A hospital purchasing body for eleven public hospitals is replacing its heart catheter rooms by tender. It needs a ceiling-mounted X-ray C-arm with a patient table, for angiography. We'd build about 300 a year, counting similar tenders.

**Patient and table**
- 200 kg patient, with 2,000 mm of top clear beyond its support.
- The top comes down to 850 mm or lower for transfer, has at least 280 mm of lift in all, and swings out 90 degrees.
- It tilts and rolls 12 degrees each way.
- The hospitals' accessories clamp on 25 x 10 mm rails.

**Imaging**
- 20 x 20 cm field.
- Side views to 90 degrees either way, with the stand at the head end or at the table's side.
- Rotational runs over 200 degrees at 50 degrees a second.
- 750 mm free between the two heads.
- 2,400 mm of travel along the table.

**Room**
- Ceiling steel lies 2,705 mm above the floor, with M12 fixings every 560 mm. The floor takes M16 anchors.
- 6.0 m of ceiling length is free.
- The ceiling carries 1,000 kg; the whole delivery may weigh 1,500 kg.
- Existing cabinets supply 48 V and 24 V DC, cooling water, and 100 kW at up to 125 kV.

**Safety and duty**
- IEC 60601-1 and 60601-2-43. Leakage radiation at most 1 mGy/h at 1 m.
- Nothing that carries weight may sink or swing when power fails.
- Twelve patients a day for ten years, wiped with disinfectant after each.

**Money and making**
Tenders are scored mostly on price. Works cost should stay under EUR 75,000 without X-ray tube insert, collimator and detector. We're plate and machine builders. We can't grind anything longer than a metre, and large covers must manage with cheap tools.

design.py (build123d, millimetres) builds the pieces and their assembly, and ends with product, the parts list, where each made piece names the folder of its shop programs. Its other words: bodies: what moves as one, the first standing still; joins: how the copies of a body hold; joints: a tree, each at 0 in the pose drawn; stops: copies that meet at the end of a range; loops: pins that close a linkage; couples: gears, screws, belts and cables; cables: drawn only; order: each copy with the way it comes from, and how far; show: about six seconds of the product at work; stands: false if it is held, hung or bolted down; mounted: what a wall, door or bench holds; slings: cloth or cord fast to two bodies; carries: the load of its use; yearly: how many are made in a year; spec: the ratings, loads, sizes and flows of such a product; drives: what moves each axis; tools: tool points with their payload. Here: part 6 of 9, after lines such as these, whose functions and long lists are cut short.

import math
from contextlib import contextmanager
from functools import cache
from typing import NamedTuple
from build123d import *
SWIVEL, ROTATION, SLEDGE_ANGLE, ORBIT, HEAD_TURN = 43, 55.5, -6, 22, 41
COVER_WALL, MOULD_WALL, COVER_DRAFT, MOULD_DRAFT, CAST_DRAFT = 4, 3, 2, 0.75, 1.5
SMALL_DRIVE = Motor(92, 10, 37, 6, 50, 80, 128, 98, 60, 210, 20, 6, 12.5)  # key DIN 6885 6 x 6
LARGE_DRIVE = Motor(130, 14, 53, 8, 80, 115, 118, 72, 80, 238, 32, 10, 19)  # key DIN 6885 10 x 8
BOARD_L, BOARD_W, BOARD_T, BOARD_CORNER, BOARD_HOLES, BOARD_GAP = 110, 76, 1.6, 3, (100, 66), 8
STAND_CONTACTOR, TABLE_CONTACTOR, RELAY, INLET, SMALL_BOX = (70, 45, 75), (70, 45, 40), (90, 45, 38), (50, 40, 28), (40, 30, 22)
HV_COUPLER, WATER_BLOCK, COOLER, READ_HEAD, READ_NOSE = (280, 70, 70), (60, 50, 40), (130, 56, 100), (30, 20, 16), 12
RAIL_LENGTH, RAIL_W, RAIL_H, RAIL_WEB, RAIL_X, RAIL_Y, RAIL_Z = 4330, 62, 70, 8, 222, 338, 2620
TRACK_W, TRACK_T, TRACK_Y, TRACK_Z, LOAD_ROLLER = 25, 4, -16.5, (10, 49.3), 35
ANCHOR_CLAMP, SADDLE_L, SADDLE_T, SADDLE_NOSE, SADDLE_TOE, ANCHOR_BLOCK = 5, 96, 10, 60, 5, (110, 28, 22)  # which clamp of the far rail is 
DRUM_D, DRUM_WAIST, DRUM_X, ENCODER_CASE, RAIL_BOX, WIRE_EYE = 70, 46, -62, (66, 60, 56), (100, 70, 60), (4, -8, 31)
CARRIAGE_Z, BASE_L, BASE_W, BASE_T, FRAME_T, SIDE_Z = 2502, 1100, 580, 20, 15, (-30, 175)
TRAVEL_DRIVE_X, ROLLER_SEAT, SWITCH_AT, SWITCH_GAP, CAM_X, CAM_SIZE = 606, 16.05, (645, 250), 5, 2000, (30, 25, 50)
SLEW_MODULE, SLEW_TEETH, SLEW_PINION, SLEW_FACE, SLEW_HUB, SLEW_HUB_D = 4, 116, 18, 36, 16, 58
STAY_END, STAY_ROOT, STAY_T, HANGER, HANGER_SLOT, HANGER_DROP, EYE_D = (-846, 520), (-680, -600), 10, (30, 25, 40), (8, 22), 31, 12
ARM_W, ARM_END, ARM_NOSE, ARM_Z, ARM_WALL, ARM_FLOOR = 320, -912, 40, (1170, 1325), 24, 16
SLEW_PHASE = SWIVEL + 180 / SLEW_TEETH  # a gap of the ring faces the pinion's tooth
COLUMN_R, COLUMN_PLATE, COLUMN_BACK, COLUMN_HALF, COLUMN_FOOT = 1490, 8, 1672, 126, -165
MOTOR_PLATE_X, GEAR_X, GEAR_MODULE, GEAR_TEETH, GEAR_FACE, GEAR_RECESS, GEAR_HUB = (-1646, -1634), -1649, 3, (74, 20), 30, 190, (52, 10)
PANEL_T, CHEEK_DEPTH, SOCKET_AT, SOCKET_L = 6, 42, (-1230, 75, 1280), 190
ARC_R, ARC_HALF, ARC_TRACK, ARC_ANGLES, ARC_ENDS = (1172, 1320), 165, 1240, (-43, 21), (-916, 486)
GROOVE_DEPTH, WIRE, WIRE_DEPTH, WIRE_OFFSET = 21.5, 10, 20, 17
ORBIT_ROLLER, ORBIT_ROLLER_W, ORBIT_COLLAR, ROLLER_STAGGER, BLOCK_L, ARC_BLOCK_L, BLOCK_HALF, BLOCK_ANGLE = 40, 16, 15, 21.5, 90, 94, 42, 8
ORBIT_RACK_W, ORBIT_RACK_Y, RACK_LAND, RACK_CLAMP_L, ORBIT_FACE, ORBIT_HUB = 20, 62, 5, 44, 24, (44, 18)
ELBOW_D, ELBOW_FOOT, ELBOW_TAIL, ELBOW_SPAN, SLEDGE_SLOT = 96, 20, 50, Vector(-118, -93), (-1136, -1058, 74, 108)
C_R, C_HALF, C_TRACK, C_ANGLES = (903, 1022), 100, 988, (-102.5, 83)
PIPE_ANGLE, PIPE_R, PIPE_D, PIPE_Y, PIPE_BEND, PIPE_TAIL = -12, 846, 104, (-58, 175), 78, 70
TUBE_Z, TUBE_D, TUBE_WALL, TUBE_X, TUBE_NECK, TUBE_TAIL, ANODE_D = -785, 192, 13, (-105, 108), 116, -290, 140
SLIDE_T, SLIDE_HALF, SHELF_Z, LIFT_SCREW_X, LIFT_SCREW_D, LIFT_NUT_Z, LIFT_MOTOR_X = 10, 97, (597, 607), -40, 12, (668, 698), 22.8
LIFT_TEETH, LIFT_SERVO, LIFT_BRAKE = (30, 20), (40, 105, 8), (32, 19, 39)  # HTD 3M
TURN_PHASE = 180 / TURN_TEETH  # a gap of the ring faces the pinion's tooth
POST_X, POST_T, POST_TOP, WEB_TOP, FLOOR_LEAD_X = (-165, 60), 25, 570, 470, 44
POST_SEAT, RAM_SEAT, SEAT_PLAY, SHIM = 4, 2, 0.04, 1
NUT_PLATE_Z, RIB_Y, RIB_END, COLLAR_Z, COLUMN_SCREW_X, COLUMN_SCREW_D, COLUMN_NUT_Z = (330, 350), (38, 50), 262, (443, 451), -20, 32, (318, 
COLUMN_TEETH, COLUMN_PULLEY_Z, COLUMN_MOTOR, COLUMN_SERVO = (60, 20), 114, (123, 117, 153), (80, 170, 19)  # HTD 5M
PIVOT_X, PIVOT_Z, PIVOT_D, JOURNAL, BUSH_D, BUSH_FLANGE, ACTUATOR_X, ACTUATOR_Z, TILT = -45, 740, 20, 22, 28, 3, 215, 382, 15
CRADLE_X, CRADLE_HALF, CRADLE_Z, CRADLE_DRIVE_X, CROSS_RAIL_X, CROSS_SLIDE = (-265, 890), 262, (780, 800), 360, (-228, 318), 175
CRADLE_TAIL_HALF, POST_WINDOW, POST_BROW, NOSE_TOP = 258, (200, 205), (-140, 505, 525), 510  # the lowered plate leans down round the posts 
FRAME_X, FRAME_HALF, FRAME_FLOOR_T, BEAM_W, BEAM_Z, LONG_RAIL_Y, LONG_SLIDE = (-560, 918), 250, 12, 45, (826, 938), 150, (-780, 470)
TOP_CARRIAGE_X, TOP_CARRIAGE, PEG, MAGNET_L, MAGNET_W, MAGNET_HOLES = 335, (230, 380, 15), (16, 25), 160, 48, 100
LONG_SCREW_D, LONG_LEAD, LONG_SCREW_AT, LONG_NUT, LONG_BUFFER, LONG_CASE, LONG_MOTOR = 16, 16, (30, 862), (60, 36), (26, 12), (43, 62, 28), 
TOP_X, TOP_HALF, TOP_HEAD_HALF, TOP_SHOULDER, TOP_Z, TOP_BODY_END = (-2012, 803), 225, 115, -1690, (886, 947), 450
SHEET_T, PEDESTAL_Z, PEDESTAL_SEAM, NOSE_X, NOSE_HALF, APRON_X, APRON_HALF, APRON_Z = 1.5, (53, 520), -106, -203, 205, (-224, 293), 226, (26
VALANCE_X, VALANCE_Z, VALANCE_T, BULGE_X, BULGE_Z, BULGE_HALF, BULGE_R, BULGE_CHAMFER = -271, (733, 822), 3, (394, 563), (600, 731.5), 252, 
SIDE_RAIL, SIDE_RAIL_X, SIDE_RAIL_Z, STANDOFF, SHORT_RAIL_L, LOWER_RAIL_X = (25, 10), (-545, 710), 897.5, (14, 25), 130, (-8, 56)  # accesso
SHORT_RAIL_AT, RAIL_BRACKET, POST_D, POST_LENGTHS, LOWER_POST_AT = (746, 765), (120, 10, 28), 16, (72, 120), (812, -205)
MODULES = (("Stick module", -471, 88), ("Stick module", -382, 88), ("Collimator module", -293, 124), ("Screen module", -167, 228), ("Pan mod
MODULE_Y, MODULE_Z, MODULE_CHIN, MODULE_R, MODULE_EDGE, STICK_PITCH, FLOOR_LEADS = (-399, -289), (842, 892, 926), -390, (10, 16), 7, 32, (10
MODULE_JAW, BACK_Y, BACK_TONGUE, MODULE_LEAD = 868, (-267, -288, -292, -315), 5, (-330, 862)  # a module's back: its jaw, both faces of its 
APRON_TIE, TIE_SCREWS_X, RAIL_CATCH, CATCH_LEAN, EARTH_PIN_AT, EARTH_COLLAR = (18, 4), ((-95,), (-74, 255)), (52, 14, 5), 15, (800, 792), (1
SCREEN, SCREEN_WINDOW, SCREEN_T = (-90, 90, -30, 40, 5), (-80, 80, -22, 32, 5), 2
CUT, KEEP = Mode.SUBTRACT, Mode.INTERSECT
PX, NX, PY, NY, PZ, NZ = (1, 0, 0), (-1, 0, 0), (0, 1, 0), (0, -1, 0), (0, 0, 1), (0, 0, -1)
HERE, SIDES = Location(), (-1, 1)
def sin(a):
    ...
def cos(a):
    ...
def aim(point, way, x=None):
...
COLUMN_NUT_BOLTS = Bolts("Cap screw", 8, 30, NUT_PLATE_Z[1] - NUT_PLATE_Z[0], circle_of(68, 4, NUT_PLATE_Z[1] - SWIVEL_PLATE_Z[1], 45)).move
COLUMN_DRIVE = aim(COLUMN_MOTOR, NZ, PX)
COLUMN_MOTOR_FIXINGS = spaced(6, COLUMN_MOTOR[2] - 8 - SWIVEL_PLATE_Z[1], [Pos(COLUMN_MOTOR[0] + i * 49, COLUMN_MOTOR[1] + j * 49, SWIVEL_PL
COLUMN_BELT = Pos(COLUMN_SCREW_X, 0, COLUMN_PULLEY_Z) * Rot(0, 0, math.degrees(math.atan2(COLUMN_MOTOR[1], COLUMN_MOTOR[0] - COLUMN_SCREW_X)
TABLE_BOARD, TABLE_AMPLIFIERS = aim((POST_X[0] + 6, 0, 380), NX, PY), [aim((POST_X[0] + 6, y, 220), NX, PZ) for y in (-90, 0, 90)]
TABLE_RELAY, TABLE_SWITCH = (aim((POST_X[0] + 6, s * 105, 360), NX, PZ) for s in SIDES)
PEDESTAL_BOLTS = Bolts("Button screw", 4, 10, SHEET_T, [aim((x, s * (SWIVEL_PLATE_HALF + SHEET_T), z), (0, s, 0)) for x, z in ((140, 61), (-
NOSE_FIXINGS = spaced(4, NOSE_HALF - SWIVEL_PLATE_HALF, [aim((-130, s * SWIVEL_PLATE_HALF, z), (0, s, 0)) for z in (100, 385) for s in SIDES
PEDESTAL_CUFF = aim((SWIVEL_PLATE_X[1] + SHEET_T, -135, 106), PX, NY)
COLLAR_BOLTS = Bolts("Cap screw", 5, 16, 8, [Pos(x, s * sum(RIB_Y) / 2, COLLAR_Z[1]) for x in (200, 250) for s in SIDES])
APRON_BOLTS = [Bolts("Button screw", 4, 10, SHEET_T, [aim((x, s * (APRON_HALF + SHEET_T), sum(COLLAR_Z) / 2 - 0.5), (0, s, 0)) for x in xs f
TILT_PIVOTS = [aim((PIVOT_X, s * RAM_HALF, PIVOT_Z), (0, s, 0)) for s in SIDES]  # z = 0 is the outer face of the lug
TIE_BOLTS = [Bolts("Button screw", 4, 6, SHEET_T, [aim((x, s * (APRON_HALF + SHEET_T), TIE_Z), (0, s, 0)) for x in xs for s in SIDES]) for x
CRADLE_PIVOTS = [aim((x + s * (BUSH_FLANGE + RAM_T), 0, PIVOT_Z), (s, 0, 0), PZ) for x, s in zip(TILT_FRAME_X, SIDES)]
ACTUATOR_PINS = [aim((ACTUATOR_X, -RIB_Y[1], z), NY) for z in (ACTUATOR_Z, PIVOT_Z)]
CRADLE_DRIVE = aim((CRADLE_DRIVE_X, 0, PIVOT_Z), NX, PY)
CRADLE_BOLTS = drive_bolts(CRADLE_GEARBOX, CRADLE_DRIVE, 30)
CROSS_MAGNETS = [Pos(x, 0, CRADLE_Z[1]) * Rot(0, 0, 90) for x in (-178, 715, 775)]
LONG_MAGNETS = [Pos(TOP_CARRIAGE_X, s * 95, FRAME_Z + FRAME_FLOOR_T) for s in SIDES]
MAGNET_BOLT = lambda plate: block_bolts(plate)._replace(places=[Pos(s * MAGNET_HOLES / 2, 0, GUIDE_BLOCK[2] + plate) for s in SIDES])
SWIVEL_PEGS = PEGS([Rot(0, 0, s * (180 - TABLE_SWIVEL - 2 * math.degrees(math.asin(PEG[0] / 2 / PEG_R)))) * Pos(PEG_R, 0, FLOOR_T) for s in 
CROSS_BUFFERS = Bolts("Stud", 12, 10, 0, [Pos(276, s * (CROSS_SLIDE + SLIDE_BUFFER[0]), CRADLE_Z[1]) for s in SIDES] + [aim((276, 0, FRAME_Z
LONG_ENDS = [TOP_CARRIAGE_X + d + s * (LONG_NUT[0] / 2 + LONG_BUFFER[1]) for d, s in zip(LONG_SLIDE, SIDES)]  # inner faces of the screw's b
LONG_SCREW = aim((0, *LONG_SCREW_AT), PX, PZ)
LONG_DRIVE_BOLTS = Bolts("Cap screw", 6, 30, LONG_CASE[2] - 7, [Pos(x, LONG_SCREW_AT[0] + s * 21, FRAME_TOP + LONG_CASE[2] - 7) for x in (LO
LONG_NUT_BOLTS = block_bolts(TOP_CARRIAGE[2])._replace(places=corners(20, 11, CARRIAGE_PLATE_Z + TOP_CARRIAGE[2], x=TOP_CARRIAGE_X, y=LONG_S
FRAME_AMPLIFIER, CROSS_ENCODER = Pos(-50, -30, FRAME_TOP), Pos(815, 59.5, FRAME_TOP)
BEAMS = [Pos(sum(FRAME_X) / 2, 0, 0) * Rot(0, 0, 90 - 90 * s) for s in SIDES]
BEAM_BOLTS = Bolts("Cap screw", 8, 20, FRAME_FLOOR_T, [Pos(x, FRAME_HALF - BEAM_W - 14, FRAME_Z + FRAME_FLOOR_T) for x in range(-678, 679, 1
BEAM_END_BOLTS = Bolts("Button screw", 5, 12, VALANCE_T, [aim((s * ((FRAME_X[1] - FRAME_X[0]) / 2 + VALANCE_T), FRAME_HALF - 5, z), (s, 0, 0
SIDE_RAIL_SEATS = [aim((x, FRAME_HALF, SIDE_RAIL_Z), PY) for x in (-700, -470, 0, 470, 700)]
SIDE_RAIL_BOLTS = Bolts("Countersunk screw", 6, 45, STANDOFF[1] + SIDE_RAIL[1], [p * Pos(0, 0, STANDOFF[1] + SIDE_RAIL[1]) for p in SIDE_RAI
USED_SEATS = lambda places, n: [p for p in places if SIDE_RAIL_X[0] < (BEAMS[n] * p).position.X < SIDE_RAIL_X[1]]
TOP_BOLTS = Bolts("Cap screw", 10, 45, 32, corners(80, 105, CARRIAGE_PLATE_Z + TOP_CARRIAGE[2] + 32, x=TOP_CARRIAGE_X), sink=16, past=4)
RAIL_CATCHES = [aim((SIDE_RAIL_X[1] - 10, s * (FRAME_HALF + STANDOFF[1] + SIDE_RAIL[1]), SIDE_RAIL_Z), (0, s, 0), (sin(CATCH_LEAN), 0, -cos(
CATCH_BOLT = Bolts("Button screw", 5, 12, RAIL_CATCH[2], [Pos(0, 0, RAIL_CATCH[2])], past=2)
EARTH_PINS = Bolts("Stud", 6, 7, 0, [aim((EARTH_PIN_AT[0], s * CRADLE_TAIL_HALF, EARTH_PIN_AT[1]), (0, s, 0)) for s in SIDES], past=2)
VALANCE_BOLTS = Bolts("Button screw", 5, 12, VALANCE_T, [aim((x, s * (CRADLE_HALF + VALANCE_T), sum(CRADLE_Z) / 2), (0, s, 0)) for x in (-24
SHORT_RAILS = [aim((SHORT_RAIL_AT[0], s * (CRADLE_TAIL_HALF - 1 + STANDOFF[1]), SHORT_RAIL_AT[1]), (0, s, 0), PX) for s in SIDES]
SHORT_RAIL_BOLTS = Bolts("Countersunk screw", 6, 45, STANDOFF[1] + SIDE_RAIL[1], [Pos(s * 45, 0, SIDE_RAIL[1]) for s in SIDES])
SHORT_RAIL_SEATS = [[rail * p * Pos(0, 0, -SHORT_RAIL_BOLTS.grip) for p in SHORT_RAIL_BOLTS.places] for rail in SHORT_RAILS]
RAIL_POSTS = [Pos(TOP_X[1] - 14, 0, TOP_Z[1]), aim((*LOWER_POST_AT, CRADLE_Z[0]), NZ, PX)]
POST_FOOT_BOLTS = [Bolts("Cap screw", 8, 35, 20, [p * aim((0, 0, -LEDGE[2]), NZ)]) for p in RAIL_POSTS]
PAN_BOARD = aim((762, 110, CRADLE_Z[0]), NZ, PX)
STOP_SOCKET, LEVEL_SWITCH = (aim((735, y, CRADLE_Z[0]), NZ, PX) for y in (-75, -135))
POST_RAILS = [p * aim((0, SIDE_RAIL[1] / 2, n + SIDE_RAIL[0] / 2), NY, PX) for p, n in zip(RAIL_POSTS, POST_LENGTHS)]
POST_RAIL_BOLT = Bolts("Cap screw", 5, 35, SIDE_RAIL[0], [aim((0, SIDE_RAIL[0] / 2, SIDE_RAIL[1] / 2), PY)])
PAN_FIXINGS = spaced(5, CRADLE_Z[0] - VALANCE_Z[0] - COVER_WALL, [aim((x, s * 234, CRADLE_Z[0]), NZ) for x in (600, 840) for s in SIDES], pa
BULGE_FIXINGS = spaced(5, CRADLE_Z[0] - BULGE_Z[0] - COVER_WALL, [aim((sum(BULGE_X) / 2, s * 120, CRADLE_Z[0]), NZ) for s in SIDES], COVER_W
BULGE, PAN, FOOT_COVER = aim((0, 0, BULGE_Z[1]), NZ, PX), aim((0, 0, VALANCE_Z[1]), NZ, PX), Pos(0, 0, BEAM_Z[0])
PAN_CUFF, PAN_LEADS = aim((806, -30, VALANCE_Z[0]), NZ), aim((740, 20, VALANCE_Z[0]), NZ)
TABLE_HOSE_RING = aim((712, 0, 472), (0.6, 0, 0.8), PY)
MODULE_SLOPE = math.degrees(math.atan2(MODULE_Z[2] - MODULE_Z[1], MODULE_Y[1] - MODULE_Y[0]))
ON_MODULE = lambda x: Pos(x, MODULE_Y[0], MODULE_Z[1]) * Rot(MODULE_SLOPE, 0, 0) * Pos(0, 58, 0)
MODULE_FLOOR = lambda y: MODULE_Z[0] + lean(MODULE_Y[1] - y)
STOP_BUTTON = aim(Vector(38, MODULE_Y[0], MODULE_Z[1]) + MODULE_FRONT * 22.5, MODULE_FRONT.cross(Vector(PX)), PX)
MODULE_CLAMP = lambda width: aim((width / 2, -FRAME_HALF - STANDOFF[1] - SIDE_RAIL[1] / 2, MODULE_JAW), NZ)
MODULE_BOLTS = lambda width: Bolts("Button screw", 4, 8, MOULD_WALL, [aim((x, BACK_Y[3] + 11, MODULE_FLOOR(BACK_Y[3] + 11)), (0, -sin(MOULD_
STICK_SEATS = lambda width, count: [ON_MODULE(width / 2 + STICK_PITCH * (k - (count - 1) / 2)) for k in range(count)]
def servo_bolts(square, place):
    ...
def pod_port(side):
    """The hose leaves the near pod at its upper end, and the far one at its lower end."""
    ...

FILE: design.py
def rail_post(length):
    with BuildPart() as part:
        rod(POST_D, 0, length)
        drill(POST_FOOT_BOLTS[0], frame=RAIL_POSTS[0])
        drill(Bolts("Stud", 5, 10, 0, [Pos(0, 0, length)]))
    return part.part


def make_upper_rail_post():
    return rail_post(POST_LENGTHS[0])


def make_lower_rail_post():
    return rail_post(POST_LENGTHS[1])


@cache
def module_body(width, wall):
    """A desk with rounded edges and an undercut front; it is open toward the rail."""
    (y0, y1), (z0, z1, z2), (brow, chin) = MODULE_Y, MODULE_Z, MODULE_R
    side = [(y1 + 10, MODULE_FLOOR(y1 + 10)), (y1 + 10, z2 + 10 * (z2 - z1) / (y1 - y0)), (y0, z1, brow), (MODULE_CHIN, MODULE_FLOOR(MODULE_CHIN), chin)]
    with BuildPart() as part:
        prism("x", inset(side, wall), 0, width)
        prism("y", rect(0.5 + wall, width - 0.5 - wall, z0 - 10, z2 + 10), y1, y0 - 5, KEEP, taper=MOULD_DRAFT)
        rims = [e for f in part.faces() if abs(f.normal_at().X) > 0.9 for e in f.edges() if e.center().Y < y1 - 1]
        chamfer(rims, 2.5) if wall else fillet(rims, MODULE_EDGE)
    return part.part


def module_shell(width):
    with BuildPart() as part:
        add(module_body(width, 0))
        add(module_body(width, MOULD_WALL), mode=CUT)
    return part.part


def module_back_section():
    """A jaw that slides onto the side rail, a web that shuts the shell and props its top, and a tongue on the shell's floor."""
    (jaw, back, front, tip), rail, z = BACK_Y, -FRAME_HALF - STANDOFF[1] + 0.25, SIDE_RAIL_Z
    gap, low, high, deep = STANDOFF[0] / 2 + 1, z - SIDE_RAIL[0] / 2 - 0.5, z + SIDE_RAIL[0] / 2, rail - SIDE_RAIL[1] - 0.5
    floor = lambda y: MODULE_FLOOR(y) + MOULD_WALL / cos(MOULD_DRAFT)
    roof = lambda y: MODULE_Z[2] + ((y - MODULE_Y[1]) * sin(MODULE_SLOPE) - MOULD_WALL - 0.2) / cos(MODULE_SLOPE)
    slot = [(jaw, z - gap, 1), (rail, z - gap), (rail, low), (deep, low), (deep, high), (rail, high), (rail, z + gap), (jaw, z + gap, 1)]
    return [(tip, floor(tip)), (back, floor(back)), (back, MODULE_JAW, 1), (jaw, MODULE_JAW, 3), *slot, (jaw, roof(back), 5), (back, roof(back)), (front, roof(front)),
            (front, floor(tip) + BACK_TONGUE, 2), (tip, floor(tip) + BACK_TONGUE, 1)]


def module_back(width):
    """Clamped on the side rail by a knob."""
    with BuildPart() as part:
        prism("x", module_back_section(), MODULE_EDGE + 0.5, width - MODULE_EDGE - 0.5)
        bore(6, -18, 0, MODULE_CLAMP(width))
        drill(MODULE_BOLTS(width))
    return part.part


def control_module(width, sticks=0, stop=False, lead=None, last=False):
    """Leads pass from module to module through the side walls."""
    with BuildPart() as part:
        add(module_shell(width))
        for seat in STICK_SEATS(width, sticks) + [STOP_BUTTON] * stop:
            bore(16.3, -MOULD_WALL - 1, 1, seat)
        if lead:
            bore(9, -1, MOULD_WALL + 2, Pos(lead, MODULE_LEAD[0] - 30, MODULE_Z[0]))
        bore(13, 0, width / 2 if last else width, aim((0, *MODULE_LEAD), PX))
        drill(MODULE_BOLTS(width))
    return part.part


def make_clamp_knob():
    with BuildPart() as part:
        rod(6, MODULE_JAW - SIDE_RAIL_Z + SIDE_RAIL[0] / 2, 24)
        lathe([(0, 20), (7, 20), (7, 28), (14, 30), (14, 40, -1.5), (0, 40)])
        bore(9, 28, 40, circle_of(33, 6))
    return part.part


def make_panel_nut():
    with BuildPart() as part:
        prism("z", [(9.5 / cos(30) * cos(a), 9.5 / cos(30) * sin(a)) for a in range(0, 360, 60)], 0, 4)
        bore(16, 0, 4)
    return part.part


def make_stick_module():
    return control_module(MODULES[0][2], 1, True)


def make_collimator_module():
    return control_module(MODULES[2][2], 3, lead=FLOOR_LEADS[0])

def make_pan_module():
    return control_module(MODULES[4][2], 1, last=True)


def make_screen_module():
    width = MODULES[3][2]
    with BuildPart() as part:
        add(control_module(width, lead=FLOOR_LEADS[1]))
        prism("z", rect(*SCREEN_WINDOW), -MOULD_WALL - 1, 1, CUT, ON_MODULE(width / 2))
    return part.part


def make_touch_screen():
    with BuildPart() as part:
        prism("z", rect(*SCREEN), 0, SCREEN_T)
        prism("z", inset(rect(*SCREEN_WINDOW), 2), -16, 0)
    return part.part


def make_control_stick(grip, height, neck):
    """A panel joystick on an M16 bush; its contacts stay undrawn."""
    with BuildPart() as part:
        rod(16, -22, 0)
        lathe([(0, 0), (13, 0), (12, 6), (neck / 2, 10), (neck / 2, 0.4 * height), (grip / 2, 0.65 * height), (grip / 2, height, min(grip / 3, 12)), (0, height)])
    return part.part


def make_stop_button():
    with BuildPart() as part:
        rod(16, -22, 0)
        lathe([(0, 0), (11, 0), (11, 5), (13, 6), (13, 13, -2), (0, 13)])
    return part.part


# ======== Order of assembly; it also gives each copy its place and its body ========
PLACES, BODIES, ORDER, JOINS, FASTENERS, GROUPS = {}, {}, [], [], {}, []


class Link:
    """Puts pieces on one body; places and ways are given in its frame."""

    def __init__(self, body, frame=HERE):
        self.body, self.frame = body, frame

    def copy(self, piece, place=HERE, body=None):
        PLACES.setdefault(piece, []).append(self.frame * place)
        name = f"{piece}-{len(PLACES[piece])}"
        BODIES.setdefault(body or self.body, []).append(name)
        return name

    def way(self, way):
        return [round(v, 6) + 0.0 for v in (self.frame * Pos(way)).position - self.frame.position]

    def point(self, *point):
        return [round(v, 4) + 0.0 for v in (self.frame * Pos(*point)).position]

    def step(self, names, way=None, travel=None):
        """way: the side that they come from, a list of moves outward from their place, or how they are formed in place."""
        how = {"in_place": way} if isinstance(way, str) else {"path": [self.way(w) for w in way]} if isinstance(way, list) else {"from": self.way(way), "travel": travel} if way else {}
        (GROUPS[-1] if GROUPS else ORDER).append({"put": names, **how})
        return names

    def put(self, piece, way=None, travel=None, at=HERE, body=None, join=None):
        names = self.step([self.copy(piece, p, body) for p in (at if isinstance(at, list) else [at])], way, travel)
        if join:
            JOINS.extend([n, other, join[0]] for n in names for other in join[1:])
        return names[0]

    def unit(self, parts, way, travel=None, at=HERE):
        """The fixed and the moving parts of one bought unit: (piece, body) or (piece, body, place)."""
        return self.step([self.copy(p[0], p[2] if len(p) == 3 else at, p[1]) for p in parts], way, travel)

    def along(self, piece, places, travel, body=None, join=None):
        """Copies that each come in along their own z."""
        ways = {}
        for p in places:
            ways.setdefault(tuple(round(v, 6) + 0.0 for v in Plane(p).z_dir), []).append(p)
        return [self.put(piece, way, travel, like, body, join) for way, like in ways.items()]

    def screw(self, *patterns, body=None, travel=None):
        for b in patterns:
            name = f"{b.kind} M{b.d}" + ("" if b.kind.startswith("Spacer") else f"x{b.length:g}")
            FASTENERS[name] = b.kind, b.d, b.length
            self.along(name, b.places, travel or b.length + b.sink + 2, body)

    @contextmanager
    def aside(self, group, way, travel=None, turn=0):
        """turn: it runs in along an arc, so many degrees about the orbit axis."""
        GROUPS.append([])
        yield
        steps = GROUPS.pop()
        (GROUPS[-1] if GROUPS else ORDER).append({"group": group, "steps": steps})
        self.step(["@" + group], way, travel)
        if turn:
            ORDER[-1]["turn"] = {"at": self.point(0, 0, 0), "axis": self.way(PY), "angle": turn}

    def board(self, place):
        spacers, screws = board_bolts(place)
        self.screw(spacers)
        self.along("Node board", [place * Pos(0, 0, BOARD_GAP)], 40)
        self.screw(screws)

    def box(self, piece, size, place):
        self.along(piece, [place], size[2] + 30)
        self.screw(box_bolts(size[0], place))

    def cuff(self, place, host, travel=30, piece="Hose cuff"):
        with self.aside(f"cuff on {host}", tuple(Plane(place).z_dir), travel):
            self.put(piece, at=place, join=("glue", host))
            self.screw(CUFF_SCREWS.moved(place))

    def amplifiers(self, *places):
        self.along("Servo amplifier", places, 40)
        self.screw(amplifier_bolts(*places))


room, carriage, arm, holder, sledge = Link("room"), Link("carriage", CARRIAGE), Link("arm", ARM), Link("holder", HOLDER), Link("sledge", SLEDGE)
boom = Link("hose boom", ARM)
for n, rail in enumerate(RAILS):
    on_rail = Link("room", rail)
    with on_rail.aside(f"rail {n + 1}", NZ, 100):
        on_rail.put("Rail")
        on_rail.put("Rail track", PX, RAIL_LENGTH + 10, [Pos(0, TRACK_Y, z) for z in TRACK_Z])
        on_rail.put(("Travel rack", "Switch strip")[n], NY, 70)
        on_rail.screw((RACK_BOLTS, STRIP_BOLTS._replace(places=[p for p in STRIP_BOLTS.places if abs(p.position.X) != CAM_X]))[n])
        if n:
            on_rail.put("Rail saddle", PX, RAIL_LENGTH / 2, ANCHOR)
            on_rail.put("Anchor block", NY, 70, ANCHOR)
            on_rail.screw(ANCHOR_BOLTS.moved(ANCHOR))
        on_rail.put("Rail clamp", PZ, 30, [p for k, p in enumerate(CLAMPS) if (n, k) != (1, ANCHOR_CLAMP)])
        on_rail.screw(CLAMP_BOLTS.moved(*CLAMPS))
with carriage.aside("carriage", PX, 3100):  # at the end where the encoder's shelf goes later
    base = carriage.put("Carriage base")
    sides = [carriage.put("Carriage side", (0, s, 0), 50, p, join=("weld", base)) for s, p in zip(SIDES, CARRIAGE_SIDES)]
    for s, p in zip((1, -1), CARRIAGE_ENDS):
        rib = carriage.put("Carriage rib", PZ, 170, p, join=("weld", base, *sides))
        carriage.put("Carriage deck", (s, 0, 0), 60, p, join=("weld", rib))
    carriage.put("Hose stay", PY, 40, join=("weld", "Carriage deck-2"))
    carriage.along("Load roller", LOAD_ROLLERS, 50)
    carriage.along("Nut M16", [p * Pos(0, 0, -FRAME_T) * FLIP for p in LOAD_ROLLERS], 30)
    side_rollers = [end * p for end in CARRIAGE_ENDS for p in SIDE_ROLLERS]
    carriage.along("Side roller", side_rollers, 40)
    carriage.along("Nut M10", [p * Pos(0, 0, -FRAME_T) * FLIP for p in side_rollers], 20)
    carriage.unit([("Travel gearmotor", None), ("Travel shaft", "travel pinion")], NZ, 120, TRAVEL_DRIVE)
    carriage.screw(TRAVEL_BOLTS)
    with carriage.aside("travel pinion", PZ, 60):
        carriage.put("Travel pinion", at=RACK_PINION_AT, body="travel pinion")
        carriage.screw(grub(SMALL_DRIVE, 36, -8, RACK_PINION_AT), body="travel pinion")
    carriage.unit([("Swivel gearmotor", None), ("Swivel shaft", "swivel pinion")], PZ, 180, SWIVEL_DRIVE)
    carriage.screw(SWIVEL_BOLTS)
    with carriage.aside("swivel pinion", NZ, 80):
        carriage.put("Swivel pinion", at=SLEW_PINION_AT, body="swivel pinion")
        carriage.screw(grub(LARGE_DRIVE, SLEW_HUB_D, -SLEW_HUB / 2, SLEW_PINION_AT), body="swivel pinion")
    carriage.board(CARRIAGE_BOARD)
    carriage.amplifiers(*CARRIAGE_AMPLIFIERS)
    carriage.put("Contactor", PZ, 100, CONTACTOR)
    carriage.put("Limit switch", PZ, 40, LIMIT_SWITCHES)
    carriage.screw(box_bolts(70, CONTACTOR), box_bolts(50, *LIMIT_SWITCHES))
    carriage.box("Safety relay", RELAY, STAND_RELAY)
    carriage.put("Ring dowel", PZ, 50, RING_DOWELS, join=("press", base))
    carriage.screw(HOOD_SPACERS)
    room.put("Carriage head cover", NZ, 170, HOOD, "carriage")
    room.put("Carriage foot cover", NZ, 170, HOOD, "carriage")
    carriage.screw(HOOD_SCREWS)
    # The arm is bolted on and torqued on the gantry, with free room above; the whole is then run into the rails
    with arm.aside("arm", NZ, 120):
        arm.put("Top arm")
        arm.put("Dowel", PZ, 40, TONGUE_DOWELS, join=("press", "Top arm-1"))
        with arm.aside("column", [(0, 0, 18), (-500, 0, 0)]):
            face = arm.put("Column face")
            sides = [arm.put("Column side", (0, s, 0), 60, Pos(0, s * (COLUMN_HALF - COLUMN_PLATE / 2), 0), join=("weld", face)) for s in SIDES]
            arm.put("Bearing plate", PX, 60, join=("weld", *sides))
            arm.put("Column tongue", PZ, 40, join=("weld", *sides))
            arm.put("Column back", NX, 200, join=("weld", *sides))
            for s in SIDES:
                arm.put("Column lip", (0, s, 0), 30, Pos(0, s * (ARM_W - COLUMN_PLATE) / 2, 0), join=("weld", face))
        arm.screw(TONGUE_BOLTS)
        with boom.aside("hose boom", PZ, 80):  # it takes its bush on the bench, and is pressed in with it
            hub = boom.put("Boom hub", at=BOOM_PIVOT)
            reach = tuple(Plane(BOOM_TIP).x_dir)
            bar = boom.put("Boom rod", reach, 60, BOOM_PIVOT * BOOM_ROD, join=("weld", hub))
            boom.put("Boom head", reach, 40, BOOM_TIP, join=("weld", bar))
            arm.put("Boom bush", NZ, 60, BOOM_PIVOT, join=("press", "Column tongue-1"))
            boom.put("Boom washer", NZ, 10, BOOM_END_BOLT.moved(BOOM_PIVOT).places[0] * FLIP)
            boom.screw(BOOM_END_BOLT.moved(BOOM_PIVOT))
        arm.unit([("Slewing ring outer", None, SLEW_SEAT * Rot(0, 0, SLEW_PHASE)), ("Slewing ring inner", "carriage", SLEW_SEAT * Rot(0, 0, SWIVEL))], PZ, 60)
        arm.screw(SLEW_OUTER_BOLTS._replace(length=50).moved(SLEW_SEAT))
    carriage.screw(SLEW_INNER_BOLTS)
room.along("Switch cam", [RAILS[1] * p for p in SWITCH_CAMS], 70)
room.screw(CAM_BOLT.moved(*SWITCH_CAMS).moved(RAILS[1]))
for rail in RAILS:
    on_rail = Link("room", rail)
    for s, stop, cap in zip(SIDES, STOPS, RAIL_CAPS):
        on_rail.put("Travel stop", NZ, 40, stop)
        on_rail.screw(STOP_BOLTS(s * STOP_SIDE).moved(stop))
        on_rail.along("Buffer", BUFFER.moved(stop * Pos(0, 14 - 14 * s, 0)).places, 20)
        on_rail.screw(RAIL_CAP_FIXINGS[0].moved(cap))
        on_rail.along("Rail cap", [cap], 60)
        on_rail.screw(RAIL_CAP_FIXINGS[1].moved(cap))
with room.aside("encoder shelf", NZ, 100):
    room.put("Encoder shelf")
    room.put("Wire encoder", PZ, 90, WIRE_ENCODER)
    room.put("Terminal box", PZ, 90, TERMINAL_BOX)
    room.screw(ENCODER_FEET.moved(WIRE_ENCODER), box_bolts(RAIL_BOX[0], TERMINAL_BOX))
room.screw(SHELF_BOLTS)
with room.aside("duct", NY, 300):
    room.put("Cable duct")
    room.put("Duct strap", NY, 170, STRAPS)
    room.screw(STRAP_BOLT.moved(*STRAPS))
    room.put("High-voltage coupler", PZ, 120, DUCT_BOXES[0])
    room.put("Water couplings", PZ, 120, DUCT_BOXES[1])
    room.screw(*DUCT_BOX_BOLTS)
room.put("Hose outlet", PY, 60, HOOD_OUTLET, body="carriage", join=("glue", "Carriage head cover-1"))
for n, (screw, place, ring) in enumerate(zip(("Stay screw", "Boom screw"), HANGERS, HOSE_RINGS), 1):
    link = Link(f"hose hanger {n}")
    with link.aside(link.body, NZ, 40):
        fork = link.put("Ring hanger", at=place)
        link.put("Hose ring", tuple(-Plane(place).z_dir), 40, ring, f"hose ring {n}")
        link.along("Dowel", [place * HANGER_PIN * Pos(0, 0, -HANGER[0] / 2)], 40, join=("press", fork))
    link.along(screw, [place], 45)


arm.unit([("Roller bearing outer", None), ("Roller bearing inner", "holder", Rot(-ROTATION, 0, 0) * ROTATION_BEARING)], PX, 60, ROTATION_BEARING)
arm.screw(ROLLER_OUTER_BOLTS.moved(ROTATION_BEARING))


def close_arc(n):
    """The rack's clamp, the stop and the cap at the lower (0) or upper end of the guide arc."""
    place = ARC_CAPS[n]
    holder.along("Rack clamp", ARC_RACK_CLAMPS[n:n + 1], 30)
    holder.screw(RACK_CLAMP_BOLTS.moved(ARC_RACK_CLAMPS[n]))
    with holder.aside(f"arc stop {n + 1}", tuple(Plane(place).z_dir), 40):
        holder.put("Arc stop", at=place)
        holder.along("Buffer", ARC_BUFFERS.moved(place).places, 20)
    holder.screw(ARC_STOP_BOLTS.moved(place))
    holder.along(("Arc lower cap", "Arc upper cap")[n], [place], 40)
    holder.screw(ARC_CAP_BOLTS.moved(place), travel=130)


with holder.aside("holder", PX, 60):
    arc = holder.put("Guide arc")
    for s in SIDES:
        for wire in ("Arc outer wire", "Arc inner wire"):
            holder.put(wire, (0, s, 0), 40, Pos(0, s * (ARC_HALF - WIRE_DEPTH), 0), join=("glue", arc))
    holder.put("Arc rack", PX, 400, ARC_RACK, join=("glue", arc))
    close_arc(0)
    holder.put("Holder", NX, 60)
    holder.screw(SADDLE_BOLTS, SADDLE_END_BOLTS)
holder.put("Rotation shaft", NX, 220, ROTATION_SHAFT)
holder.screw(HOLDER_BOLTS)
arm.put("Rotation encoder", NX, 160, ROTATION_ENCODER)
arm.screw(ENCODER_BOLTS.moved(ROTATION_ENCODER))
with arm.aside("rotation drive", NX, 260):
    arm.unit([("Rotation gearmotor", None), ("Rotation drive shaft", "rotation pinion")], None, at=ROTATION_DRIVE)
    arm.put("Rotation pinion", NX, 60, ROTATION_PINION, "rotation pinion")
    arm.screw(grub(LARGE_DRIVE, GEAR_HUB[0], -GEAR_HUB[1] / 2, ROTATION_PINION), body="rotation pinion")
    arm.put("Rotation motor plate", NX, 70)
    arm.screw(ROTATION_BOLTS)
arm.screw(MOTOR_PLATE_BOLTS)
holder.put("Rotation gear", NX, 90, ROTATION_GEAR)
holder.screw(GEAR_BOLTS)
arm.board(COLUMN_BOARD)
arm.amplifiers(*COLUMN_AMPLIFIERS)
for n, (s, word) in enumerate(zip(SIDES, ("near", "far"))):
    side = ARM_SIDES[n]
    arm.screw(COLUMN_FIXINGS[n][0])
    arm.put(f"Column {word} cover", (0, s, 0), 200, COLUMN_COVERS[n])
    arm.put("Arm panel", (0, s, 0), 40, side * Pos(0, 0, PANEL_T) * Rot(0, 180, 0) if n else side, join=("glue", "Top arm-1"))
    arm.put(f"Arm {word} cheek", (0, s, 0), 260, Pos(0, 0, ARM_Z[1]), join=("glue", "Top arm-1"))
    arm.screw(COLUMN_FIXINGS[n][1])
arm.cuff(LOWER_CUFF, "Column near cover-1")
arm.put("Hose socket", NX, 130, join=("glue", "Column far cover-1"))
arm.put("Column foot", NZ, 50, COLUMN_FOOT_AT)
arm.screw(COLUMN_FOOT_BOLTS)
PINION_BODIES = ("orbit pinion", "sledge pinion")


def fit_blocks(piece, track, half, bolts, n, turns=(0, 0)):
    """Each block of the near (0) or far side takes its two rollers, and is then screwed to the sledge's frame."""
    for place, turn in zip(BLOCKS[n], turns):
        with sledge.aside(f"{piece.lower()} {len(PLACES.get(piece, [])) + 1}", (0, SIDES[n], 0), 160 if turn else 60, turn):
            sledge.put(piece, at=place)
            sledge.along("Orbit roller", [place * p for p in orbit_rollers(track, half)], 32)
            sledge.screw(roller_locks(track, half).moved(place), travel=20)
        sledge.screw(bolts.moved(place))


def fit_pinion(n):
    """It enters by the frame's open face, and slides onto its shaft."""
    body, place = PINION_BODIES[n], SLEDGE_SHAFTS[n] * SLEDGE_PINION
    with sledge.aside(body, [(0, -SIDES[n] * 53, 0), (260, 0, 0)]):
        sledge.put("Orbit pinion", at=place, body=body)
        sledge.screw(grub(SMALL_DRIVE, ORBIT_HUB[0], -ORBIT_HUB[1] / 2, place), body=body)


# The sledge runs onto the guide arc from its upper end, and then takes the pinion for the arc's rack. The C comes from the near side, its rack sliding into the other pinion, and the near blocks shut it in
with sledge.aside("sledge", PZ, 100, turn=42):
    sledge.put("Sledge frame")
    for n in (0, 1):
        fit_blocks("Arc roller block", ARC_TRACK, ARC_HALF, ARC_BLOCK_BOLTS, n)
    fit_blocks("C roller block", C_TRACK, C_HALF, C_BLOCK_BOLTS, 1)
    for s, body, drive_at, shaft_at in zip(SIDES, PINION_BODIES, SLEDGE_DRIVES, SLEDGE_SHAFTS):
        sledge.unit([("Orbit gearmotor", None), ("Orbit shaft", body, shaft_at)], (0, s, 0), 110, drive_at)
        sledge.screw(drive_bolts(SMALL_DRIVE, drive_at, 25))
    fit_pinion(0)
fit_pinion(1)
close_arc(1)
c_arm, slide, detector, guard, collimator = Link("C", C_ARM), Link("slide", C_ARM), Link("detector", HEADS), Link("detector guard", HEADS), Link("collimator", HEADS)
with c_arm.aside("C", NY, 420):
    body = c_arm.put("C body")
    for s in SIDES:
        for wire in ("C outer wire", "C inner wire"):
            c_arm.put(wire, (0, s, 0), 40, Pos(0, s * (C_HALF - WIRE_DEPTH), 0), join=("glue", body))
    c_arm.put("C rack", NY, 80, C_RACK * Pos(0, -ORBIT_RACK_Y, 0), join=("glue", body))
    c_arm.along("Rack clamp", C_RACK_CLAMPS, 30)
    c_arm.screw(RACK_CLAMP_BOLTS.moved(*C_RACK_CLAMPS))
fit_blocks("C roller block", C_TRACK, C_HALF, C_BLOCK_BOLTS, 0, (0, -BLOCK_ANGLE))  # the lower one runs in along the groove, under the motor
for n, (s, word) in enumerate(zip(SIDES, ("Near", "Far"))):
    sledge.put("Sledge cover", (0, s, 0), 130, (FLIP, HERE)[n])
    sledge.screw(SLEDGE_COVER_BOLT.moved(*BLOCKS[n]), POD_FIXINGS[n][0], POD_STAYS[n][0])
    sledge.put(f"{word} pod", (0, s, 0), 180)
    sledge.screw(POD_FIXINGS[n][1], POD_STAYS[n][1])
sledge.along("Hose elbow", [pod_port(-1) * aim((0, 0, 0), PZ, ELBOW_SPAN)], 120, join=("glue", "Near pod-1"))
sledge.cuff(pod_port(1), "Far pod-1")
c_arm.put("Pipe base", (cos(PIPE_ANGLE), 0, -sin(PIPE_ANGLE)), 60, PIPE)
c_arm.screw(PIPE_BOLTS.moved(PIPE), travel=70)
c_arm.put("Pipe lid", (cos(PIPE_ANGLE), 0, -sin(PIPE_ANGLE)), 60, PIPE, join=("glue", "Pipe base-1"))
c_arm.put("Tube post", PZ, 80)


def close_c(piece, end):
    with c_arm.aside(piece.lower(), tuple(Plane(end).z_dir), 40):
        c_arm.put(piece)
        c_arm.along("Buffer", C_BUFFERS.moved(end).places, 20)


close_c("Tube foot", C_ENDS[0])
c_arm.screw(POST_BOLTS, TUBE_FOOT_BOLTS)
with c_arm.aside("tube deck", PZ, 260):
    c_arm.put("Tube deck")
    c_arm.unit([("Turn ring outer", None, DECK_RING), ("Turn ring inner", "collimator", COLLIMATOR_RING * Rot(0, 0, HEAD_TURN))], PZ, 30)
    c_arm.screw(DECK_RING_BOLTS.moved(DECK_RING))
    with c_arm.aside("tube", NZ, 40):
        cap = c_arm.put("Tube anode cap", at=TUBE)
        c_arm.put("Anode stator", PX, 130, TUBE, join=("press", cap))
        c_arm.put("Stator ring", PX, 40, TUBE)
        c_arm.screw(STATOR_BOLTS.moved(TUBE))
        c_arm.put("Anode lining", PX, 40, TUBE, join=("glue", "Stator ring-1"))
        c_arm.put("Neck lining", NX, 200, TUBE, join=("glue", cap))
        c_arm.put("Tube insert", PX, 220, TUBE)
        c_arm.put("Tube seal", PX, 220, TUBE * TUBE_SEALS[0])
        with c_arm.aside("barrel", PX, 220):
            barrel = c_arm.put("Tube housing", at=TUBE)
            c_arm.put("Barrel lining", PX, 220, TUBE, join=("glue", barrel))
        c_arm.put("Tube seal", PX, 20, TUBE * TUBE_SEALS[1])
        with c_arm.aside("cathode cap", PX, 40):
            cap = c_arm.put("Tube cathode cap", at=TUBE)
            c_arm.put("Cathode lining", NX, 20, TUBE, join=("glue", cap))
            c_arm.put("Tube socket", PX, 40, TUBE)
            c_arm.screw(HV_SOCKET_BOLTS.moved(TUBE))
        c_arm.screw(*(b.moved(TUBE) for b in TUBE_CAP_BOLTS))
        c_arm.along("Bonded seal", [TUBE * aim((0, 0, TUBE_TAIL), NZ)], 20)
        c_arm.screw(INSERT_BOLT.moved(TUBE))
        ports = TUBE_PORTS.moved(TUBE).places
        c_arm.along("Stator socket", ports[:1], 20)
        c_arm.along("Oil nipple", ports[1:], 20)
        c_arm.put("Tube plug", PX, 20, TUBE)
        c_arm.screw(HV_PLUG_BOLTS.moved(TUBE))
    c_arm.screw(TUBE_BOLTS)
    c_arm.box("Tube cooler", COOLER, TUBE_COOLER)

c_arm.screw(DECK_BOLTS, *(f[0] for f in TUBE_COVER_FIXINGS))
c_arm.along("C end cap", [C_ENDS[0]], 50)
c_arm.screw(END_CAP_BOLTS.moved(C_ENDS[0]))
for s, word, place in zip(SIDES, ("near", "far"), TUBE_COVERS):
    c_arm.put(f"Tube {word} cover", (0, s, 0), 160, place)
c_arm.screw(*(f[1] for f in TUBE_COVER_FIXINGS))
for word, name, mat, place in zip(("near", "far"), ("Tube guard", "Tube far guard"), MATS, TUBE_COVERS):
    cover = f"Tube {word} cover-1"
    c_arm.put(name, tuple(Plane(mat).z_dir + Plane(place).z_dir), 120, place, join=("glue", cover, *c_arm.along("Switch mat", [mat], 20, join=("glue", cover))))


def fit_turn_motor(link, ring, body):
    link.unit([("Turn gearmotor", None), ("Turn shaft", body)], PZ, 40, ring * TURN_MOTOR_AT)
    link.screw(TURN_MOTOR_BOLTS.moved(ring))
    link.put("Turn pinion", NZ, 25, ring * TURN_PINION_AT, body, ("press", f"Turn shaft-{len(PLACES['Turn shaft'])}"))


with collimator.aside("collimator plate", PZ, 60):
    collimator.put("Collimator plate")
    fit_turn_motor(collimator, COLLIMATOR_RING, "collimator pinion")
collimator.screw(TURN_INNER_BOLTS.moved(COLLIMATOR_RING))
collimator.put("Collimator", PZ, 100)
collimator.screw(COLLIMATOR_BOLTS)
collimator.put("Collimator cover", PZ, 220)
collimator.screw(COLLIMATOR_COVER_BOLTS)
collimator.put("Collimator bumper", PZ, 30, join=("glue", "Collimator cover-1"))
close_c("Detector wedge", C_ENDS[1])
c_arm.screw(WEDGE_BOLTS)
c_arm.put("Lift plate", PX, 40)
c_arm.screw(LIFT_PLATE_BOLTS)
with slide.aside("slide", PX, 100):
    slide.put("Slide shelf")
    fit_turn_motor(slide, DETECTOR_RING, "detector pinion")
    slide.put("Slide plate", PZ, 30)
    slide.screw(SHELF_JOINT)
    slide.put("Slide rail", NX, 40, MINI_RAILS)
    slide.screw(MINI_RAIL_BOLTS.moved(*MINI_RAILS))
    slide.put("Slide block", NZ, 140, MINI_BLOCKS, "C")
    slide.unit([("Turn ring outer", "detector", DETECTOR_RING * Rot(0, 0, TURN_PHASE)), ("Turn ring inner", None)], NZ, 30, DETECTOR_RING)
    slide.screw(TURN_INNER_BOLTS.moved(DETECTOR_RING))
    slide.unit([("Lift bearing", None), ("Lift brake", None), ("Lift screw", "lift screw"), ("Lift nut", "C", HERE)], [(0, 0, 110), (120, 0, 0)], at=LIFT_SCREW)
    slide.screw(LIFT_BEARING_BOLTS, LIFT_MOTOR_FIXINGS[0])
    with slide.aside("lift motor", PZ, 60):
        slide.put("Lift motor plate", at=LIFT_MOTOR)
        slide.unit([("Lift servo", None), ("Lift rotor", "lift rotor")], PZ, 40, LIFT_MOTOR)
        slide.screw(servo_bolts(LIFT_SERVO[0], LIFT_MOTOR))
    slide.screw(LIFT_MOTOR_FIXINGS[1])
    slide.put("Lift belt", "wound", at=Pos(LIFT_SCREW_X, 0, LIFT_PULLEY_Z))
c_arm.screw(MINI_BLOCK_BOLTS.moved(*MINI_BLOCKS), LIFT_NUT_BOLTS)
c_arm.along("Servo amplifier", [FIN_AMPLIFIER], 40)
c_arm.put("Cap screw M4x10", [(-45, 0, 0), (0, 200, 0)], at=amplifier_bolts(FIN_AMPLIFIER).places)  # from the far side, between the amplifier and the C
for s, word in zip(SIDES, ("near", "far")):
    c_arm.put(f"Fin {word} cover", (0, s, 0), 120)
c_arm.screw(FIN_BOLTS)
slide.put("Slide neck", PX, 230)
slide.screw(NECK_BOLTS)
with detector.aside("detector housing", NZ, 60):
    detector.put("Detector plate")
    for place in GUARD_SWITCHES:
        detector.unit([("Guard switch", None), ("Guard plunger", guard.body)], NZ, 20, place)
    guard.put("Detector housing", PZ, 110)
    guard.screw(HOUSING_BOLTS)
detector.screw(TURN_OUTER_BOLTS.moved(DETECTOR_RING * Rot(0, 0, TURN_PHASE - HEAD_TURN)), PANEL_FIXINGS[0])
detector.put("Detector panel", NZ, 60)
detector.screw(PANEL_FIXINGS[1], travel=70)
guard.put("Detector band", NZ, 100)
guard.put("Detector cap", NZ, 80, DETECTOR_CAP)
guard.screw(*BAND_BOLTS)
slide.put("Slide hood", PX, 200)
slide.screw(SLIDE_COVER_BOLTS)
guard.along("Detector key", DETECTOR_KEYS, 20, join=("glue", "Detector housing-1"))
guard.along("Detector wing", DETECTOR_SIDES[:1], 30, join=("glue", "Detector housing-1"))


base, column, ram, tilt, cradle, frame, top = (Link(body, TABLE) for body in ("room", "table column", "ram", "tilt frame", "cradle", "table frame", "top"))


def fit_guides(link, name, rails, blocks, block_body, travel):
    """The rails are screwed down, and the blocks run on from their ends."""
    link.along(f"{name} rail", rails, travel)
    link.screw(rail_bolts(name).moved(*rails))
    link.put("Guide block", tuple(Plane(rails[0]).x_dir), RAIL_LENGTHS[name] / 2 + 150, [p for row in blocks for p in row], block_body)


def fit_post(link, n):
    link.along(("Upper rail post", "Lower rail post")[n], [RAIL_POSTS[n]], 80)
    link.put(("Short rail", "Lower rail")[n], tuple(Plane(RAIL_POSTS[n]).z_dir), 30, POST_RAILS[n])
    link.screw(POST_FOOT_BOLTS[n], POST_RAIL_BOLT.moved(POST_RAILS[n]))


base.put("Floor plate", PZ, 50)
base.put("Floor socket", PZ, 50, FLOOR_SOCKET)
base.screw(PLINTH_FIXINGS[0])
base.along("Stop peg", SWIVEL_PEGS.places[:2], 40)
with column.aside("table column", PZ, 60):
    plate = column.put("Swivel plate")
    posts = [column.put(f"{word} post", PZ, 30, join=("weld", plate)) for word in ("Near", "Far")]
    column.put("Post web", NX, 60, join=("weld", plate, *posts))
    column.unit([("Roller bearing outer", "room"), ("Roller bearing inner", None)], NZ, 40, TABLE_BEARING)
    column.put("Swivel brake", NZ, 40)
    column.screw(SWIVEL_PLATE_BOLTS, BRAKE_BOLTS)
    column.along("Stop peg", SWIVEL_PEGS.places[2:], 40)
base.screw(ROLLER_OUTER_BOLTS.moved(TABLE_BEARING))
column.board(TABLE_BOARD)
column.amplifiers(*TABLE_AMPLIFIERS)
column.box("Safety relay", RELAY, TABLE_RELAY)
column.box("Table contactor", TABLE_CONTACTOR, TABLE_SWITCH)
column.box("Swivel encoder", READ_HEAD, SWIVEL_ENCODER)
column.put("Blind case", PZ, 60)
column.screw(BLIND_BOLTS)
column.unit([("Thrust bearing", None), ("Column brake", None), ("Column screw", "column screw"), ("Column nut", "ram", Pos(COLUMN_SCREW_X, 0, 0))], PZ, 520, COLUMN_SCREW)
column.screw(THRUST_BOLTS, COLUMN_MOTOR_FIXINGS[0])
with column.aside("column motor", PZ, 430):
    column.put("Column motor plate", at=COLUMN_DRIVE)
    column.unit([("Column servo", None), ("Column rotor", "column rotor")], PZ, 60, COLUMN_DRIVE)
    column.screw(servo_bolts(COLUMN_SERVO[0], COLUMN_DRIVE))
column.screw(COLUMN_MOTOR_FIXINGS[1])
column.put("Column belt", "wound", at=COLUMN_BELT)
with ram.aside("ram", PZ, 340):
    floor = ram.put("Ram floor")
    sides = [ram.put(f"{word} ram side", (0, s, 0), 40, join=("weld", floor)) for s, word in zip(SIDES, ("Near", "Far"))]
    wall = ram.put("Ram wall", PX, 230, join=("weld", floor, *sides))
    ram.put("Ram rib", PX, 220, [Pos(0, s * sum(RIB_Y) / 2, 0) for s in SIDES], join=("weld", floor, wall))
    for s, place, side in zip(SIDES, TILT_PIVOTS, sides):
        ram.put("Pivot bush", (0, -s, 0), 30, place, join=("press", side))
    fit_guides(ram, "Ram", RAM_RAILS, RAM_BLOCKS, "table column", 60)
    ram.put("Blind bar", NZ, 30)
    ram.screw(BLIND_BAR_BOLTS)
column.put("Guide shim", PZ, 200, RAM_RAILS)
column.screw(block_bolts(POST_T - POST_SEAT + SHIM, RAM_BLOCKS), NOSE_FIXINGS[0])
ram.screw(COLUMN_NUT_BOLTS)
BLIND = column.put("Blind", "wound", join=("glue", "Blind case-1"))  # its ends are bonded to the roller and in the bar
JOINS.append([BLIND, "Blind bar-1", "glue"])
cover = column.put("Pedestal cover", PX, 400)
column.screw(PEDESTAL_BOLTS)
column.put("Pedestal nose", NX, 130)
column.screw(NOSE_FIXINGS[1])
column.cuff(PEDESTAL_CUFF, cover, 100)
for s, word in zip(SIDES, ("Near", "Far")):
    base.put(f"{word} plinth", (0, s, 0), 300, Pos(0, 0, 2))
base.screw(PLINTH_FIXINGS[1])
ram.put("Bellows collar", PZ, 350)
ram.screw(COLLAR_BOLTS)
ram.unit([("Tilt actuator", "actuator", Pos(ACTUATOR_X, 0, ACTUATOR_Z)), ("Tilt rod", "actuator rod", Pos(ACTUATOR_X, 0, PIVOT_Z))], PZ, 430)
ram.put("Actuator pin", NY, 110, ACTUATOR_PINS[0], join=("press", "Ram rib-1", "Ram rib-2"))
ram.put("Front apron", NX, 160)
with ram.aside("rear apron", PX, 420):
    ram.put("Rear apron")
    ram.put("Apron tie", NZ, 40, [Pos(0, y, 0) for y in (APRON_TIE[1] - 2 * APRON_HALF, 0)])
    ram.screw(TIE_BOLTS[1])
ram.screw(*APRON_BOLTS, TIE_BOLTS[0])
tilt.put("Tilt frame", PZ, 100)
tilt.along("Pivot pin", TILT_PIVOTS, 70, join=("press", "Tilt frame-1"))
tilt.put("Actuator pin", NY, 110, ACTUATOR_PINS[1], join=("press", "Tilt frame-1"))
BELLOWS = [ram.put("Near bellows", NY, 260, join=("glue", "Bellows collar-1"))]
BELLOWS.append(ram.put("Far bellows", PY, 260, join=("glue", "Bellows collar-1", *BELLOWS)))
with cradle.aside("cradle", PZ, 120):
    plate = cradle.put("Cradle plate", join=("glue", *BELLOWS))
    for s, word, bush, place in zip(SIDES, ("front", "rear"), ("Pivot bush", "Shaft bush"), CRADLE_PIVOTS):
        cradle.put(f"Cradle {word} lug", NZ, 40, place, join=("weld", plate))
    cradle.put("Cradle motor plate", NZ, 60, CRADLE_DRIVE, join=("weld", plate))
    cradle.put("Rail bracket", NZ, 30, [Pos(0, (s - 1) * (CRADLE_TAIL_HALF - 1 - RAIL_BRACKET[1] / 2), 0) for s in SIDES], join=("weld", plate))
    for s, word, bush, place in zip(SIDES, ("front", "rear"), ("Pivot bush", "Shaft bush"), CRADLE_PIVOTS):
        cradle.put(bush, (-s, 0, 0), 30, place, join=("press", f"Cradle {word} lug-1"))
tilt.along("Pivot pin", CRADLE_PIVOTS[:1], 160, join=("press", "Tilt frame-1"))
cradle.unit([("Cradle gearmotor", None), ("Cradle shaft", "tilt frame")], [(125, 0, 0), (0, 0, -120)], at=CRADLE_DRIVE)
cradle.screw(CRADLE_BOLTS, travel=200)
JOINS.append(["Cradle shaft-1", "Tilt frame-1", "press"])
fit_guides(cradle, "Cross", CROSS_RAILS, CROSS_BLOCKS, "table frame", 50)
cradle.along("Slide buffer", CROSS_BUFFERS.places[:2], 40)
cradle.screw(BULGE_FIXINGS[0], PAN_FIXINGS[0])
cradle.board(PAN_BOARD)
cradle.box("Stop socket", SMALL_BOX, STOP_SOCKET)
cradle.box("Level switch", SMALL_BOX, LEVEL_SWITCH)
pan = cradle.put("Foot pan", NZ, 100, PAN)
cradle.put("Drive bulge", NZ, 150, BULGE)
cradle.screw(BULGE_FIXINGS[1], PAN_FIXINGS[1])
cradle.cuff(PAN_CUFF, pan, piece="Pan cuff")
fit_post(cradle, 1)
for s in SIDES:
    cradle.put("Head valance", (0, s, 0), 30, Pos(0, (s - 1) * (CRADLE_HALF + VALANCE_T / 2), 0))
cradle.screw(VALANCE_BOLTS)
cradle.along("Earth pin", EARTH_PINS.places, 20)
for place, seats in zip(SHORT_RAILS, SHORT_RAIL_SEATS):
    cradle.along("Rail standoff", seats, 30)
    cradle.along("Short rail", [place], 30)
    cradle.screw(SHORT_RAIL_BOLTS.moved(place))
with frame.aside("table frame", PZ, 60):
    frame.put("Frame floor")
    for s, place in zip(SIDES, BEAMS):
        frame.put("Frame beam", (0, s, 0), 50, place)
    frame.screw(BEAM_BOLTS.moved(*BEAMS))
    frame.put("Magnet brake", NZ, 50, CROSS_MAGNETS)
    frame.screw(MAGNET_BOLT(FRAME_FLOOR_T).moved(*CROSS_MAGNETS))
    frame.along("Slide buffer", CROSS_BUFFERS.places[2:], 40)
frame.screw(block_bolts(FRAME_FLOOR_T, CROSS_BLOCKS))
fit_guides(frame, "Long", LONG_RAILS, LONG_BLOCKS, "top", 110)
frame.unit([("Long drive", None), ("Long bearing", None), ("Long screw", "long screw", LONG_SCREW), ("Long nut", "top"),
            *(("Long buffer", None, aim((x, *LONG_SCREW_AT), (-s, 0, 0))) for s, x in zip(SIDES, LONG_ENDS))], PZ, 130)
frame.screw(LONG_DRIVE_BOLTS)
frame.amplifiers(FRAME_AMPLIFIER)
frame.put("Cross encoder", PZ, 140, CROSS_ENCODER)
frame.screw(box_bolts(READ_HEAD[0], CROSS_ENCODER))
frame.put("Frame end", NX, 30, BEAMS[0])
frame.screw(BEAM_END_BOLTS._replace(places=[p for p in BEAM_END_BOLTS.moved(*BEAMS).places if p.position.X < 0]))
frame.put("Foot cover", PZ, 130, FOOT_COVER, join=("glue", "Frame beam-1", "Frame beam-2"))
with top.aside("top carriage", PZ, 100):
    top.put("Top carriage")
    top.put("Magnet brake", NZ, 50, LONG_MAGNETS)
    top.screw(MAGNET_BOLT(TOP_CARRIAGE[2]).moved(*LONG_MAGNETS))
top.screw(block_bolts(TOP_CARRIAGE[2], LONG_BLOCKS), LONG_NUT_BOLTS)
with top.aside("tabletop", PZ, 80):
    top.put("Tabletop")
    top.put("Top tail", NZ, 30, join=("glue", "Tabletop-1"))
    fit_post(top, 0)
top.screw(TOP_BOLTS)
top.put("Mattress", PZ, 30, Pos(0, 0, TOP_Z[1]), join=("rests", "Tabletop-1"))
for n, s in enumerate(SIDES):
    frame.along("Rail standoff", [BEAMS[n] * p for p in USED_SEATS(SIDE_RAIL_SEATS, n)], 30)
    frame.along("Side rail", [aim((0, s * (FRAME_HALF + STANDOFF[1]), SIDE_RAIL_Z), (0, s, 0), PX)], 30)
    frame.screw(SIDE_RAIL_BOLTS._replace(places=USED_SEATS(SIDE_RAIL_BOLTS.places, n)).moved(BEAMS[n]))
frame.along("Rail catch", RAIL_CATCHES, 20)
frame.screw(CATCH_BOLT.moved(*RAIL_CATCHES))
STICKS = (["Stand stick"], ["Table stick"], ["Small stick"] * 3, [], ["Pan handle"])
for (name, x, width), sticks in reversed(list(zip(MODULES, STICKS))):
    at = Pos(x, 0, 0)
    with frame.aside(f"module at {x}", NX, x + width - FRAME_X[0] + 20):
        module = frame.put(name, at=at)
        for control, seat in [*[("Stop button", STOP_BUTTON)] * (name == "Stick module"), *zip(sticks, STICK_SEATS(width, len(sticks)))]:
            frame.along(control, [at * seat], 30)
            nut = at * seat * Pos(0, 0, -MOULD_WALL) * FLIP
            frame.put("Panel nut", [tuple(Plane(nut).z_dir * 19.5), (0, 110, 0)], at=nut)
        if name == "Screen module":
            frame.along("Touch screen", [at * ON_MODULE(width / 2)], 30, join=("glue", module))
        frame.put(f"{name} back", PY, 40, at)
        frame.screw(MODULE_BOLTS(width).moved(at))
    frame.along("Clamp knob", [at * MODULE_CLAMP(width)], 50)
cradle.put("Hose ring", PX, 60, TABLE_HOSE_RING, "hose ring 3")


# ======== Materials, finishes and bought units ========
WHITE, GREY, LIGHT_GREY, FRAME_PAINT, MOTOR_PAINT = "#f2f2f0 paint", "#9c9c9c paint", "#d0d0d0 paint", "#70757a paint", "black paint"
STEEL, SHEET, ALUMINIUM, SHEET_ALUMINIUM = "structural steel S355", "steel DC01", "aluminium 6061-T6", "aluminium 5052-H32"
EXTRUSION, ROLLED, CASTING = "aluminium 6063-T6", "aluminium 6061-T6", "aluminium A356"
WIRE_STEEL, BLOCK_ALLOY = "stainless spring steel 301", "aluminium 7075-T6"
SERVO = "48 V {} W 3000 rpm servo with 24 V spring brake and absolute encoder"
TRAVEL_UNIT = "bevel planetary gearmotor 100:1, " + SERVO.format(400)
SWIVEL_UNIT = "bevel planetary gearmotor 230:1, " + SERVO.format(400)
ROTATION_UNIT = "bevel planetary gearmotor 80:1, " + SERVO.format(1500)
ORBIT_UNIT = "bevel planetary gearmotor 70:1, " + SERVO.format(400)
CRADLE_UNIT = "bevel planetary gearmotor 1000:1, size 160, 1250 N m, splined shaft, " + SERVO.format(400)
LIFT_UNIT, COLUMN_UNIT = "motor " + SERVO.format(100), "motor " + SERVO.format(750)
TURN_UNIT = "planetary gearmotor 32 mm 160:1, 24 V 20 W servo with encoder and built-in CANopen driver"
TILT_UNIT = "screw actuator 20 kN, 25 kN peak, 140 mm stroke, " + SERVO.format(400)
